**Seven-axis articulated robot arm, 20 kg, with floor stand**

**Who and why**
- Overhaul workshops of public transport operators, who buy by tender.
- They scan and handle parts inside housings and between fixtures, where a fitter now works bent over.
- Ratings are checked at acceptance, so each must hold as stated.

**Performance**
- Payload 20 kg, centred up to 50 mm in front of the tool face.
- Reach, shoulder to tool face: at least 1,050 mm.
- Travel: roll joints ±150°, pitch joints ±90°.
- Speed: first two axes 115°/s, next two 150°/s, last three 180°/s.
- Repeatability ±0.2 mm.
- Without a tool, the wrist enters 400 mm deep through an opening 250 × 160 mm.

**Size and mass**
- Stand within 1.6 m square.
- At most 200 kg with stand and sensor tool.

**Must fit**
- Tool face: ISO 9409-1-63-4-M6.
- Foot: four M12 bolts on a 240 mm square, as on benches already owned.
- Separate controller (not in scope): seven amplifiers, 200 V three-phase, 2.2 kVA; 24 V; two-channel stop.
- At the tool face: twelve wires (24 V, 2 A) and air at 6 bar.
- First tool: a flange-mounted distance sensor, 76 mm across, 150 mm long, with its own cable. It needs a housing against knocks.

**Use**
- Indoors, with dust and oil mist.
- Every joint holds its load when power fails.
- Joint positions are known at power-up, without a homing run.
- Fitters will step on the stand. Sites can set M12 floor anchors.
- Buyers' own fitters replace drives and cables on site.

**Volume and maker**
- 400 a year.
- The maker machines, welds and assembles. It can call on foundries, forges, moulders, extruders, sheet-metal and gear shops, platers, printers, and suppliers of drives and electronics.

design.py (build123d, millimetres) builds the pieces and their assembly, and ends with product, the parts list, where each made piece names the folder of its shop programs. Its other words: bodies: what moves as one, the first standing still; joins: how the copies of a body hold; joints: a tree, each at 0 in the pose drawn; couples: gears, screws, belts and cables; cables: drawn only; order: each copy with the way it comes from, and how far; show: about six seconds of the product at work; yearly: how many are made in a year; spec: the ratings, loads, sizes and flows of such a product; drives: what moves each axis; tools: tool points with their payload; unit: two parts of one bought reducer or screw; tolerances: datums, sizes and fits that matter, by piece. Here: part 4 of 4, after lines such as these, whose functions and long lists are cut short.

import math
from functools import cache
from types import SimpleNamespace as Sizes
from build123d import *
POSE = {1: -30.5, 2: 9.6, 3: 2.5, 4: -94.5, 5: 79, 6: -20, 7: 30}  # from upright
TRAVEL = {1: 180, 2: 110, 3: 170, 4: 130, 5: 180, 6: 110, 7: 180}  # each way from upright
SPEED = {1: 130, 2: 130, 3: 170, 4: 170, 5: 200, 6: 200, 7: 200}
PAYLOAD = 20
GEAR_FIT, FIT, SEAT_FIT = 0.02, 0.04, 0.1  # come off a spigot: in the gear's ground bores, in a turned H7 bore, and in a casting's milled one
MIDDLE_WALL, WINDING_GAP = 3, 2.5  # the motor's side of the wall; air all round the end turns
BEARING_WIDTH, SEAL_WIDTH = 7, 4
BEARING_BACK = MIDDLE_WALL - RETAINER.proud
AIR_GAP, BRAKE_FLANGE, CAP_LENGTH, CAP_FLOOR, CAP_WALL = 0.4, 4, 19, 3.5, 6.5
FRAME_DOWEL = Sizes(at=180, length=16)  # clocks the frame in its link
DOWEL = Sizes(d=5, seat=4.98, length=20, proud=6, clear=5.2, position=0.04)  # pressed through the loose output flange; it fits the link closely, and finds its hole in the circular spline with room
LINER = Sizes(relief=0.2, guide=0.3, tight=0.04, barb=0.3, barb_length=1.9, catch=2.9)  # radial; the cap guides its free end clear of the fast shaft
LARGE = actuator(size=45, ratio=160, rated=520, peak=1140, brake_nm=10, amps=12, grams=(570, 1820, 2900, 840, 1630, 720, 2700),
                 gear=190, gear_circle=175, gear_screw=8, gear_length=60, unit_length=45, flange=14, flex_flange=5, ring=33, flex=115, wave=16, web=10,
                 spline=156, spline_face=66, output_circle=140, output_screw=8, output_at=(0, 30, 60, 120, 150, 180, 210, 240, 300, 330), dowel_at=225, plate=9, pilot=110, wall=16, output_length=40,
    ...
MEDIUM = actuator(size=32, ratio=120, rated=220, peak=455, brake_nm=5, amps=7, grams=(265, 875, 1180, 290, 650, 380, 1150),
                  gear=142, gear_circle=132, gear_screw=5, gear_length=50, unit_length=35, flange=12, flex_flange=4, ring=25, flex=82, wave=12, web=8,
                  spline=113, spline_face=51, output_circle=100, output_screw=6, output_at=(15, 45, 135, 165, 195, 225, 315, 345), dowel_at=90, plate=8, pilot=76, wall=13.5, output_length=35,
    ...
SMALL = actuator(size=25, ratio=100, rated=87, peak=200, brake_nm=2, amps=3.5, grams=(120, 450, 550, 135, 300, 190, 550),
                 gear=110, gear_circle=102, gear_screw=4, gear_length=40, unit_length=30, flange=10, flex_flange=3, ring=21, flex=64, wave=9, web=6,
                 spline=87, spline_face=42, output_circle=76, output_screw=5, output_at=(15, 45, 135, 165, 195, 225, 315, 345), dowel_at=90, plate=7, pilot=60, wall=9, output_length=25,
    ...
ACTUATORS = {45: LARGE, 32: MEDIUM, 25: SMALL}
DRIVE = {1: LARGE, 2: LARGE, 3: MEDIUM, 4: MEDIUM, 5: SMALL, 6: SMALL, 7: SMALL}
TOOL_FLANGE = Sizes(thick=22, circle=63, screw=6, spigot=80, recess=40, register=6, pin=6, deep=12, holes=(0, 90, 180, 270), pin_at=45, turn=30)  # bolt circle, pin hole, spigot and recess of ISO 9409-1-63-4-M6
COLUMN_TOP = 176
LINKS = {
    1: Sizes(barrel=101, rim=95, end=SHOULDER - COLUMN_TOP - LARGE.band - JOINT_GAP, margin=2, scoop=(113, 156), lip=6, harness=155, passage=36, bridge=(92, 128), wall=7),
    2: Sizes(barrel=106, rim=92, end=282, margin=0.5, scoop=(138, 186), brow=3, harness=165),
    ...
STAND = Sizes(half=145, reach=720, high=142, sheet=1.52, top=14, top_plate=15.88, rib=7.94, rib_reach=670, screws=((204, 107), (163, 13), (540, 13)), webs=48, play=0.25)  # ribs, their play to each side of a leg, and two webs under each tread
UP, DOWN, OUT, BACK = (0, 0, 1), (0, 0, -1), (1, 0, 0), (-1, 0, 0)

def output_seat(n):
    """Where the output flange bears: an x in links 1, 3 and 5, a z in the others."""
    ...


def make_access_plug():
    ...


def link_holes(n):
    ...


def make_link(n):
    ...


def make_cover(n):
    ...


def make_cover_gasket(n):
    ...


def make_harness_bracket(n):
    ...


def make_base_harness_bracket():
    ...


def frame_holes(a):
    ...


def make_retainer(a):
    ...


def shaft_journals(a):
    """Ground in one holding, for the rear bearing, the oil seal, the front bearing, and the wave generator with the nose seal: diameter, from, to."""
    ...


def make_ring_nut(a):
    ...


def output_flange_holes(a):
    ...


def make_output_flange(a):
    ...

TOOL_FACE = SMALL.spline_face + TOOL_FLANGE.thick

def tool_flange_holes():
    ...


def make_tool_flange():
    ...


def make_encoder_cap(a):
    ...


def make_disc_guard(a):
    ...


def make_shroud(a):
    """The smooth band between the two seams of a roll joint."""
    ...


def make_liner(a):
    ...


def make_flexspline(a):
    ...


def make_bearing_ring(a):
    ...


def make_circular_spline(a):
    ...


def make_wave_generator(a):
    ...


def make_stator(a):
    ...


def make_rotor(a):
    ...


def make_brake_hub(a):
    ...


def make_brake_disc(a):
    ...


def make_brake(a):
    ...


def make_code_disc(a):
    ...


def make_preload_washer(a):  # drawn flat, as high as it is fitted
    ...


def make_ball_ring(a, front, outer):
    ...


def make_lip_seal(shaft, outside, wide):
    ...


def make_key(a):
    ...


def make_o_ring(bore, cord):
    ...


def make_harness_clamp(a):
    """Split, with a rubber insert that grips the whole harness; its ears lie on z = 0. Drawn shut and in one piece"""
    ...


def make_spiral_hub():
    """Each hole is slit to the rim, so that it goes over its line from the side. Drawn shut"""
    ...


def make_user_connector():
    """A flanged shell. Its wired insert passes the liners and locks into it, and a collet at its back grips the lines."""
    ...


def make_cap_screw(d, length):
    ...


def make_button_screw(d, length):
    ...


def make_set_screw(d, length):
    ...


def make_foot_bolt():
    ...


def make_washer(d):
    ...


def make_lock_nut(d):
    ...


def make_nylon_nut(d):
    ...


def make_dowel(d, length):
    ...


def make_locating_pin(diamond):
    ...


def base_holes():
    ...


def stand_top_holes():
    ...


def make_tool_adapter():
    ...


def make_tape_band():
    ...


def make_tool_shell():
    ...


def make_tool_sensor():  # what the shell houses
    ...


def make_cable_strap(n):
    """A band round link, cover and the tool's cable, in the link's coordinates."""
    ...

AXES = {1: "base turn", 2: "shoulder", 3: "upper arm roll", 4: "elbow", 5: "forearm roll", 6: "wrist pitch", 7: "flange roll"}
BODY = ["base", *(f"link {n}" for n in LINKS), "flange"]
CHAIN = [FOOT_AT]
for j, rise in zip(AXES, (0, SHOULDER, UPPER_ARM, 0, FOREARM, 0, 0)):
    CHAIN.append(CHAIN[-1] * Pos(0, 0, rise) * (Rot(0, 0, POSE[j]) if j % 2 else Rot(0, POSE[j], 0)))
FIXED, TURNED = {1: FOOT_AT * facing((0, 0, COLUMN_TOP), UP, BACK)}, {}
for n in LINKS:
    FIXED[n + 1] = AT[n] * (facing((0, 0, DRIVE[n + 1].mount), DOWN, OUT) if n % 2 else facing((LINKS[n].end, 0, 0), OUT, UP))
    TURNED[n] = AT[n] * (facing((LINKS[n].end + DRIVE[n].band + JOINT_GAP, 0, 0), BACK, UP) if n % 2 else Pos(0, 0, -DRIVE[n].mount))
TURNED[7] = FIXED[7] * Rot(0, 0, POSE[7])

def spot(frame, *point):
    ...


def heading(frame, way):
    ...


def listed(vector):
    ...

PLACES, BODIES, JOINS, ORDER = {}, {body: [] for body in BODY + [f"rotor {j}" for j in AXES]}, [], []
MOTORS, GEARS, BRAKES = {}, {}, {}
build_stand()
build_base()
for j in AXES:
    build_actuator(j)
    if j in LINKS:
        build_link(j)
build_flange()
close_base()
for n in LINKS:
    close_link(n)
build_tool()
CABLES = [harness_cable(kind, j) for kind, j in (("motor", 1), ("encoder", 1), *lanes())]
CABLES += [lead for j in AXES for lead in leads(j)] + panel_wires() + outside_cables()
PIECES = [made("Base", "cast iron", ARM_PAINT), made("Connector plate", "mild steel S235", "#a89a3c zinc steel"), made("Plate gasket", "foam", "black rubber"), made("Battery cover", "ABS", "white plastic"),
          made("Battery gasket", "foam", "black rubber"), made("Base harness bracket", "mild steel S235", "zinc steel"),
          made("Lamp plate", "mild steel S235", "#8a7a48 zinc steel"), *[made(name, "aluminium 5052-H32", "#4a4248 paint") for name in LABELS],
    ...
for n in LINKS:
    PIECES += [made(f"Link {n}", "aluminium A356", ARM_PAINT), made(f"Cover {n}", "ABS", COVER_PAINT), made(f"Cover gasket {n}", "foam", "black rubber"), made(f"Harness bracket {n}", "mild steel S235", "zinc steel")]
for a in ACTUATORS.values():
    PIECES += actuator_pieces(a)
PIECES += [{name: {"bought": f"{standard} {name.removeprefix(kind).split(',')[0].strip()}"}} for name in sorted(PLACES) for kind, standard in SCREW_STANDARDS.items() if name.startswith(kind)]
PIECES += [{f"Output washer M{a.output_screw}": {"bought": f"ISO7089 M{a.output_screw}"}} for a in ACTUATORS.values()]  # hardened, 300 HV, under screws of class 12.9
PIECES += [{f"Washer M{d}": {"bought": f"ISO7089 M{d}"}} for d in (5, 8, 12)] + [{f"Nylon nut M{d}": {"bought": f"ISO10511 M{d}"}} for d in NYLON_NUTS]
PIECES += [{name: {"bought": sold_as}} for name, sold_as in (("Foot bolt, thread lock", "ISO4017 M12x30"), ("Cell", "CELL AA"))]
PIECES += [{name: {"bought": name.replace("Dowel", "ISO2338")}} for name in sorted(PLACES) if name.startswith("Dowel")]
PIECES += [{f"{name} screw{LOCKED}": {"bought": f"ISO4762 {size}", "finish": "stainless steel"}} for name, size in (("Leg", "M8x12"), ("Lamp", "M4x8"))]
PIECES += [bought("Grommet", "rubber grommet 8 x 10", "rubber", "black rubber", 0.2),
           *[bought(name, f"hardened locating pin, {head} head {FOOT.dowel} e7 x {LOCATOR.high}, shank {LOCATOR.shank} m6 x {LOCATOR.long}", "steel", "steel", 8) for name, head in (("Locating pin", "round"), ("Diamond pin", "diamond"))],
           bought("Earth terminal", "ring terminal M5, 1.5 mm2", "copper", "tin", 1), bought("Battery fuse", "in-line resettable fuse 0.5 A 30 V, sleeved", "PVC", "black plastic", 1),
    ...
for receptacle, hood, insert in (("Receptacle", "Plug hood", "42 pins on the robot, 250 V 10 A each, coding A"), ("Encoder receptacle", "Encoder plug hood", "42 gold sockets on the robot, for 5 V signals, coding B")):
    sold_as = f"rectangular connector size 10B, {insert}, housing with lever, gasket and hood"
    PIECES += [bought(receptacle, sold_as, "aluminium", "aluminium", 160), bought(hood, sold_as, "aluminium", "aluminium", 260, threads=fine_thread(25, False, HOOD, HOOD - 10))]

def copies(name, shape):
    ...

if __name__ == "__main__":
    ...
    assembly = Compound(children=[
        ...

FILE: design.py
        *copies("Front bearing inner ring 25", make_ball_ring(SMALL, True, False)),  # Front bearing inner ring 25
        *copies("Front bearing outer ring 25", make_ball_ring(SMALL, True, True)),  # Front bearing outer ring 25
        *copies("Rear bearing inner ring 25", make_ball_ring(SMALL, False, False)),  # Rear bearing inner ring 25
        *copies("Rear bearing outer ring 25", make_ball_ring(SMALL, False, True)),  # Rear bearing outer ring 25
        *copies("Preload washer 25", make_preload_washer(SMALL)),  # Preload washer 25
        *copies("Oil seal 25", make_lip_seal(SMALL.journal, *SMALL.oil_seal)),  # Oil seal 25
        *copies("Lip seal 25", make_lip_seal(SMALL.shaft, SMALL.seal, SEAL_WIDTH)),  # Lip seal 25
        *copies("Stator 25", make_stator(SMALL)),  # Stator 25
        *copies("Rotor 25", make_rotor(SMALL)),  # Rotor 25
        *copies("Brake 25", make_brake(SMALL)),  # Brake 25
        *copies("Brake disc 25", make_brake_disc(SMALL)),  # Brake disc 25
        *copies("Brake hub 25", make_brake_hub(SMALL)),  # Brake hub 25
        *copies("Bearing retainer 25", make_retainer(SMALL)),  # Bearing retainer 25
        *copies("Key 25", make_key(SMALL)),  # Key 25
        *copies("Code disc 25", make_code_disc(SMALL)),  # Code disc 25
        *copies("Ring nut 25, thread lock", make_ring_nut(SMALL)),  # Ring nut 25, thread lock
        *copies("Disc guard 25", make_disc_guard(SMALL)),  # Disc guard 25
        *copies("Encoder cap 25", make_encoder_cap(SMALL)),  # Encoder cap 25
        *copies("Wave generator 25", make_wave_generator(SMALL)),  # Wave generator 25
        *copies("Circular spline 25", make_circular_spline(SMALL)),  # Circular spline 25
        *copies("Flexspline 25", make_flexspline(SMALL)),  # Flexspline 25
        *copies("Cross roller ring 25", make_bearing_ring(SMALL)),  # Cross roller ring 25

        *copies("Frame O-ring 25", make_o_ring(SMALL.spline + 1, 1.5)),  # Frame O-ring 25
        *copies("Shroud 25", make_shroud(SMALL)),  # Shroud 25
        *copies("Output flange 25", make_output_flange(SMALL)),  # Output flange 25
        *copies("Liner 25", make_liner(SMALL)),  # Liner 25
        *copies("Output O-ring 25", make_o_ring(SMALL.flex + 2, 1)),  # Output O-ring 25
        *copies("Link 5", make_link(5)),  # Link 5
        *copies("Link 6", make_link(6)),  # Link 6
        *copies("Flange shroud", make_shroud(SMALL)),  # Flange shroud
        *copies("Tool flange", make_tool_flange()),  # Tool flange
        *copies("Base harness bracket", make_base_harness_bracket()),  # Base harness bracket
        *copies("Harness bracket 1", make_harness_bracket(1)),  # Harness bracket 1
        *copies("Harness clamp 45", make_harness_clamp(LARGE)),  # Harness clamp 45
        *copies("Harness clamp 32", make_harness_clamp(MEDIUM)),  # Harness clamp 32
        *copies("Harness clamp 25", make_harness_clamp(SMALL)),  # Harness clamp 25
        *copies("Access plug", make_access_plug()),  # Access plug
        *copies("Cover gasket 1", make_cover_gasket(1)),  # Cover gasket 1
        *copies("Cover 1", make_cover(1)),  # Cover 1
        *copies("Harness bracket 2", make_harness_bracket(2)),  # Harness bracket 2
        *copies("Cover gasket 2", make_cover_gasket(2)),  # Cover gasket 2
        *copies("Cover 2", make_cover(2)),  # Cover 2
        *copies("Harness bracket 3", make_harness_bracket(3)),  # Harness bracket 3
        *copies("Cover gasket 3", make_cover_gasket(3)),  # Cover gasket 3
        *copies("Cover 3", make_cover(3)),  # Cover 3
        *copies("Harness bracket 4", make_harness_bracket(4)),  # Harness bracket 4
        *copies("Cover gasket 4", make_cover_gasket(4)),  # Cover gasket 4
        *copies("Cover 4", make_cover(4)),  # Cover 4
        *copies("Harness bracket 5", make_harness_bracket(5)),  # Harness bracket 5
        *copies("Cover gasket 5", make_cover_gasket(5)),  # Cover gasket 5
        *copies("Cover 5", make_cover(5)),  # Cover 5
        *copies("Harness bracket 6", make_harness_bracket(6)),  # Harness bracket 6
        *copies("Cover gasket 6", make_cover_gasket(6)),  # Cover gasket 6
        *copies("Cover 6", make_cover(6)),  # Cover 6
        *copies("Spiral hub", make_spiral_hub()),  # Spiral hub
        *copies("User connector", make_user_connector()),  # User connector
        *copies("Tool adapter", make_tool_adapter()),  # Tool adapter
        *copies("Tool sensor", make_tool_sensor()),  # Tool sensor
        *copies("Tool shell", make_tool_shell()),  # Tool shell
        *copies("Tape band", make_tape_band()),  # Tape band
        *copies("Cable strap 3", make_cable_strap(3)),  # Cable strap 3
        *copies("Cable strap 5", make_cable_strap(5)),  # Cable strap 5
        *copies("Dowel 5x20", make_dowel(5, 20)),  # Dowel 5x20
        *copies("Dowel 5x16", make_dowel(DOWEL.d, FRAME_DOWEL.length)),  # Dowel 5x16
        *copies("Dowel 6x16", make_dowel(6, 16)),  # Dowel 6x16
        *copies("Locating pin", make_locating_pin(False)),  # Locating pin
        *copies("Diamond pin", make_locating_pin(True)),  # Diamond pin
        *copies("Foot bolt, thread lock", make_foot_bolt()),  # Foot bolt, thread lock
        *copies("Lock nut M14", make_lock_nut(14)),  # Lock nut M14
        *copies("Lock nut M22", make_lock_nut(22)),  # Lock nut M22
        *copies("Nylon nut M4", make_nylon_nut(4)),  # Nylon nut M4
        *copies("Nylon nut M5", make_nylon_nut(5)),  # Nylon nut M5
        *copies("Screw M2.5x6, nylon patch", make_cap_screw(2.5, 6)),  # Screw M2.5x6, nylon patch
        *copies("Screw M2.5x6, thread lock", make_cap_screw(2.5, 6)),  # Screw M2.5x6, thread lock
        *copies("Screw M2.5x8, thread lock", make_cap_screw(2.5, 8)),  # Screw M2.5x8, thread lock
        *copies("Button screw M2.5x6, thread lock", make_button_screw(2.5, 6)),  # Button screw M2.5x6, thread lock
        *copies("Screw M3x6, nylon patch", make_cap_screw(3, 6)),  # Screw M3x6, nylon patch
        *copies("Screw M3x8, nylon patch", make_cap_screw(3, 8)),  # Screw M3x8, nylon patch
        *copies("Screw M3x8, thread lock", make_cap_screw(3, 8)),  # Screw M3x8, thread lock
        *copies("Screw M3x30, thread lock", make_cap_screw(3, 30)),  # Screw M3x30, thread lock
        *copies("Screw M4x8, nylon patch", make_cap_screw(4, 8)),  # Screw M4x8, nylon patch
        *copies("Screw M4x8, thread lock", make_cap_screw(4, 8)),  # Screw M4x8, thread lock
        *copies("Screw M4x10, nylon patch", make_cap_screw(4, 10)),  # Screw M4x10, nylon patch
        *copies("Screw M4x10, thread lock", make_cap_screw(4, 10)),  # Screw M4x10, thread lock
        *copies("Screw M4x16", make_cap_screw(4, 16)),  # Screw M4x16
        *copies("Screw M4x30, thread lock", make_cap_screw(4, 30)),  # Screw M4x30, thread lock
        *copies("Screw M4x35, thread lock", make_cap_screw(4, 35)),  # Screw M4x35, thread lock
        *copies("Screw M4x40, thread lock", make_cap_screw(4, 40)),  # Screw M4x40, thread lock
        *copies("Screw M5x10, thread lock", make_cap_screw(5, 10)),  # Screw M5x10, thread lock
        *copies("Screw M5x12", make_cap_screw(5, 12)),  # Screw M5x12
        *copies("Screw M5x12, thread lock", make_cap_screw(5, 12)),  # Screw M5x12, thread lock
        *copies("Screw M5x20, thread lock", make_cap_screw(5, 20)),  # Screw M5x20, thread lock
        *copies("Screw M5x25, thread lock", make_cap_screw(5, 25)),  # Screw M5x25, thread lock
        *copies("Screw M5x35, thread lock", make_cap_screw(5, 35)),  # Screw M5x35, thread lock
        *copies("Screw M5x40, thread lock", make_cap_screw(5, 40)),  # Screw M5x40, thread lock
        *copies("Screw M5x50, thread lock", make_cap_screw(5, 50)),  # Screw M5x50, thread lock
        *copies("Screw M6x20, thread lock", make_cap_screw(6, 20)),  # Screw M6x20, thread lock
        *copies("Screw M6x35, thread lock", make_cap_screw(6, 35)),  # Screw M6x35, thread lock
        *copies("Screw M8x40, thread lock", make_cap_screw(8, 40)),  # Screw M8x40, thread lock
        *copies("Screw M8x45, thread lock", make_cap_screw(8, 45)),  # Screw M8x45, thread lock
        *copies("Screw M8x50, thread lock", make_cap_screw(8, 50)),  # Screw M8x50, thread lock
        *copies("Screw M8x60, thread lock", make_cap_screw(8, 60)),  # Screw M8x60, thread lock
        *copies("Set screw M3x6, thread lock", make_set_screw(3, 6)),  # Set screw M3x6, thread lock
        *copies("Washer M5", make_washer(5)),  # Washer M5
        *copies("Washer M8", make_washer(8)),  # Washer M8
        *copies("Washer M12", make_washer(12)),  # Washer M12
        *copies("Output washer M5", make_washer(5)),  # Output washer M5
        *copies("Output washer M6", make_washer(6)),  # Output washer M6
        *copies("Output washer M8", make_washer(8)),  # Output washer M8
    ])


def hinge(j, name, moves, **more):
    return {"name": name, "type": "hinge", "on": BODY[j - 1], "moves": moves, "at": listed(FIXED[j].position), "axis": listed(heading(CHAIN[j], UP if j % 2 else (0, 1, 0))), **more}


def dowel_fits(hole_list, below=3):
    """The reamed holes among these."""
    return [{"at": listed(h.at + h.way * below), "size": "H7", "position": DOWEL.position} for h in hole_list if h.kind == "ream"]


def fits(*features, datums=(), dowels=()):
    """Round features (diameter, z, class, position, Ra) about z, and faces (radius, z, plus or minus); the rest is ISO 2768-mK."""
    def entry(size, z, band, position=None, ra=None):
        if not isinstance(band, str):
            return {"at": [0, size, z], "place": band}
        return {"at": [0, size / 2, z], "size": band, **({"position": position} if position else {}), **({"ra": ra} if ra else {})}

    return {"general": "ISO 2768-mK", **({"datums": [[0, r, z] for r, z in datums]} if datums else {}), "features": [entry(*f) for f in features] + dowel_fits(dowels)}


def actuator_fits(a):
    """The frame's front bore centres the gear, the rear bearing and the motor; the shaft's front seat centres all that turns."""
    front, (rear, track, seat, nose) = a.front_seat + a.front_width / 2, [(d, (z0 + z1) / 2) for d, z0, z1 in shaft_journals(a)]
    spigot = (a.flex + 2 - FIT, a.spline_face - 1.2)
    gear_end = [(*spigot, "js7"), (a.seal, a.spline_face - 1, "H8", 0.05, 1.6), (a.liner, a.spline_face + 5, "H8")]
    on_gear = [(a.spline / 2 - 1.5, a.spline_face), (spigot[0] / 2, spigot[1])]
    found = {f"Frame {a.size}": fits((a.front_bearing, front, "H7", None, 1.6), (a.bearing, BEARING_BACK + 3, "H7", 0.03, 1.6), (a.spline - 4 - GEAR_FIT, a.flange + 0.6, "js6", 0.03),
                                     (a.oil_seal[0], a.land_front - 2, "H8", 0.05, 1.6), (a.stator, a.stack_mid, "H7", 0.04), (2 * a.chamber, a.frame_back + 4, "H8", 0.05), (a.housing - SEAT_FIT, -6, "js7", 0.04),
                                     (a.front_bearing / 2 - 1, a.land_front, 0.05), (a.bearing / 2 - 1, a.rear_shoulder, 0.03), (a.stator / 2 - 4, MIDDLE_WALL, 0.03),
                                     (a.stator / 2 - 0.5, a.stack_mid + a.stack / 2, 0.1), (a.cap_circle / 2, a.frame_back, 0.05),
                                     datums=[(a.gear_circle / 2, a.flange), (a.front_bearing / 2, front)], dowels=frame_holes(a)),
             f"Shaft {a.size}": fits((*seat, "js5", None, 0.4), (*rear, "js5", 0.01, 0.4), (*track, "js8", 0.02, 0.4), (*nose, "js5", 0.01, 0.4), (a.shaft - FIT, a.rotor_back, "js7", 0.04),
                                     (a.shaft / 2 + 0.6, a.rear_shoulder, 0.05), (a.collar / 2 - 1.5, a.wave_back, 0.05), datums=[(a.journal / 2 + 0.7, a.shoulder), (seat[0] / 2, seat[1])]),
             f"Output flange {a.size}": fits(*gear_end, (a.pilot - SEAT_FIT, a.output + 2, "js7", 0.03), datums=on_gear, dowels=output_flange_holes(a)),
             f"Encoder cap {a.size}": fits((2 * a.chamber, a.brake_back - 1, "H7"), (a.liner + 2 * (LINER.guide - LINER.relief), a.back + 2, "H9", 0.05), (a.liner / 2 + 3, a.back + CAP_FLOOR, 0.1),
                                           datums=[(a.cap_circle / 2, a.brake_back), (a.chamber, a.brake_back - 1)]),
             f"Shroud {a.size}": fits((a.gear + 2 * SEAT_FIT, a.flange, "H9"), datums=[(a.gear_circle / 2, a.ring_face), (a.gear / 2 + SEAT_FIT, a.flange)])}
    if a is SMALL:
        found["Tool flange"] = fits(*gear_end, (TOOL_FLANGE.recess, TOOL_FACE - 3, "H7", 0.04), (TOOL_FLANGE.spigot, TOOL_FACE - 3, "h8", 0.04), datums=on_gear)
        for point in found["Tool flange"]["datums"] + [f["at"] for f in found["Tool flange"]["features"]]:
            point[1] *= -1  # away from the dowel's hole
        found["Tool flange"]["features"] += dowel_fits([h for h in tool_flange_holes() if h.blind]) + dowel_fits([h for h in tool_flange_holes() if not h.blind], TOOL_FLANGE.thick - 3)
        socket = TOOL_FLANGE.spigot + SEAT_FIT
        found["Tool adapter"] = fits((socket, TOOL_FACE - 2, "H7"), datums=[(socket / 2 - 2, TOOL_FACE), (socket / 2, TOOL_FACE - 2)])
    return found


def seated(face, bores, hole_list, far_face=None):
    """A casting: a point on the face by which it seats, and one on each of its locating bores. Each bore is finished in one set-up with its face and its dowel's hole."""
    pins = dowel_fits(hole_list)
    return {"general": "ISO 2768-mK", "datums": [listed(face), *([listed(bores[0])] if len(bores) > 1 else [p["at"] for p in pins[:2]])],
            "features": [{"at": listed(at), "size": "H7", "ra": 1.6, **({"position": 0.06} if at is bores[-1] else {})} for at in bores] + pins + ([{"at": listed(far_face), "place": 0.05}] if far_face else [])}


def link_fits(n):
    """From the output that carries the link to the seat of the next actuator."""
    k, a, b, seat = LINKS[n], DRIVE[n], DRIVE[n + 1], output_seat(n)
    on_output = lambda r, deep: (seat - deep, -r, 0) if n % 2 else (0, -r, seat + deep)
    at_frame = lambda r, deep: (0, -r, b.mount + deep) if n % 2 else (k.end - deep, -r, 0)
    return seated(on_output(a.output_circle / 2, 0), [on_output(a.pilot / 2, 3), at_frame(b.housing / 2, 5)], link_holes(n), at_frame(b.gear_circle / 2, 0))


TOLERANCES = {name: entry for a in ACTUATORS.values() for name, entry in actuator_fits(a).items()} | {f"Link {n}": link_fits(n) for n in LINKS}
TOLERANCES["Base"] = seated((0, 0, 0), [(0, LARGE.housing / 2, COLUMN_TOP - 6)], base_holes(), (0, LARGE.gear_circle / 2, COLUMN_TOP))
TOLERANCES["Stand top"] = seated((0, 0, STAND.top), [], stand_top_holes())


def reach_to(*angles):
    return {AXES[j]: angle - POSE[j] for j, angle in zip(AXES, angles)}


product = {
    "name": "Seven-axis industrial arm, 20 kg",
    "yearly": 400,
    "pieces": {name: entry for piece in PIECES for name, entry in piece.items()},
    "bodies": BODIES,
    "joins": JOINS,
    # The ranges are the controller's, with no hard stops; it also keeps the tool off the stand and the arm.
    "joints": [hinge(j, AXES[j], BODY[j], range=[-TRAVEL[j] - POSE[j], TRAVEL[j] - POSE[j]]) for j in AXES] + [hinge(j, f"{AXES[j]} rotor", f"rotor {j}") for j in AXES],
    # The flexspline stands still and the circular spline drives, so the rotor turns ratio + 1 times, the same way.
    "couples": [{"follows": f"{AXES[j]} rotor", "drive": AXES[j], "ratio": DRIVE[j].ratio + 1, "between": GEARS[j][:2], "unit": True} for j in AXES],
    "drives": [{"joint": AXES[j], "by": MOTORS[j], "rated": DRIVE[j].rated, "peak": DRIVE[j].peak, "speed": SPEED[j], "brake": True} for j in AXES],
    "tools": [{"on": "Tool flange-1", "at": listed(spot(TURNED[7], 0, 0, TOOL_FACE)), "payload_kg": PAYLOAD}],
    # The controller is a cabinet of its own: its fuses, seven servo amplifiers and two-channel stop circuit feed the two receptacles.
    # Rails: 200 V three-phase PWM to each stator, 12 A peak (J1, J2, on two contacts a phase), 7 A (J3, J4), 3.5 A (J5 to J7): first receptacle (pins, coding A), that axis's orange cable, its motor plug;
    #   24 V 3.5 A from the brake relays to the seven brakes (0.5 A each, a pair in the orange cable, then the red lead) and to the servo lamp;
    #   5 V, 0.15 A at most to each encoder board (4.75 V arrive), and an RS-485 pair to each: second receptacle (sockets, coding B), that axis's screened green cable, its encoder plug;
    #   3 V from four AA cells (two strings of two, changed one at a time), out by the red lead and the 0.5 A fuse and back by the black lead, through the second receptacle and the green cables keeps the turn counts while the power is off;
    #   24 V 2 A for a tool on twelve wires (round plug, grey cable) and air at 6 bar (inlet, blue tube), both to the user connector, which this tool leaves free;
    #   earth from the first receptacle to its own stud in the connector plate, and in each orange cable to its own screw on that actuator, which eight screws hold on bare metal in its link.
    # A stop cuts the amplifiers' supply and the 24 V, so the springs apply all seven brakes. The sensor head has its own cable, strapped outside the arm.
    # The harness is made up on the connector plate and threaded from the base, longest cable first, with its contacts crimped on; they are then latched into their plugs.
    # A clamp in the base and in each link takes its pull and twist, ahead of the plugs. They are shut on the harness's length marks with the arm upright; nothing ties the bundle between them.
    # The tool cable's sleeve and the air tube, both PU, are heat-set to their spiral, which is pulled straight for threading and springs back in link 6. The flange roll bends it, and twists nothing beyond its hub.
    # Every cable is robot grade, rated for a lasting twist of 360 degrees a metre each way: loose fine-stranded ETFE wires in a sleeve, with PTFE grease in liners and arches. Each is drawn round
    "cables": CABLES,
    # The tool shell's screws are driven by a ball-end key that leans along their flutes. The wires, and with them the fuse, go in before plate and covers
    "order": ORDER,
    "show": [{"move": reach_to(-45, -39, 0, -58, 0, -83, 30), "seconds": 1}, {"move": reach_to(45, -39, 0, -58, 0, -83, -60), "seconds": 1.6},
             {"move": reach_to(34, -41, 25, -58, -16, -84, -95), "seconds": 0.55}, {"move": reach_to(24, -46, 50, -58, -33, -89, -130), "seconds": 0.55},
             {"move": reach_to(19, -54, 75, -58, -52, -97, -160), "seconds": 0.55}, {"move": reach_to(*POSE.values()), "seconds": 1.7}],
    "tolerances": TOLERANCES,
    # Set down loose, the stand grips the floor with its rubber pads against a brake stop of the base turn. Work at the rated load and torque needs the eight floor anchors, which are the site's.
    "spec": {"grams": 173000, "volts": 200, "watts": 2200, "mates": [["Tool flange-1", "PCD 63"]], "loads": [{"on": "Tool flange-1", "newtons": 200}]},
}
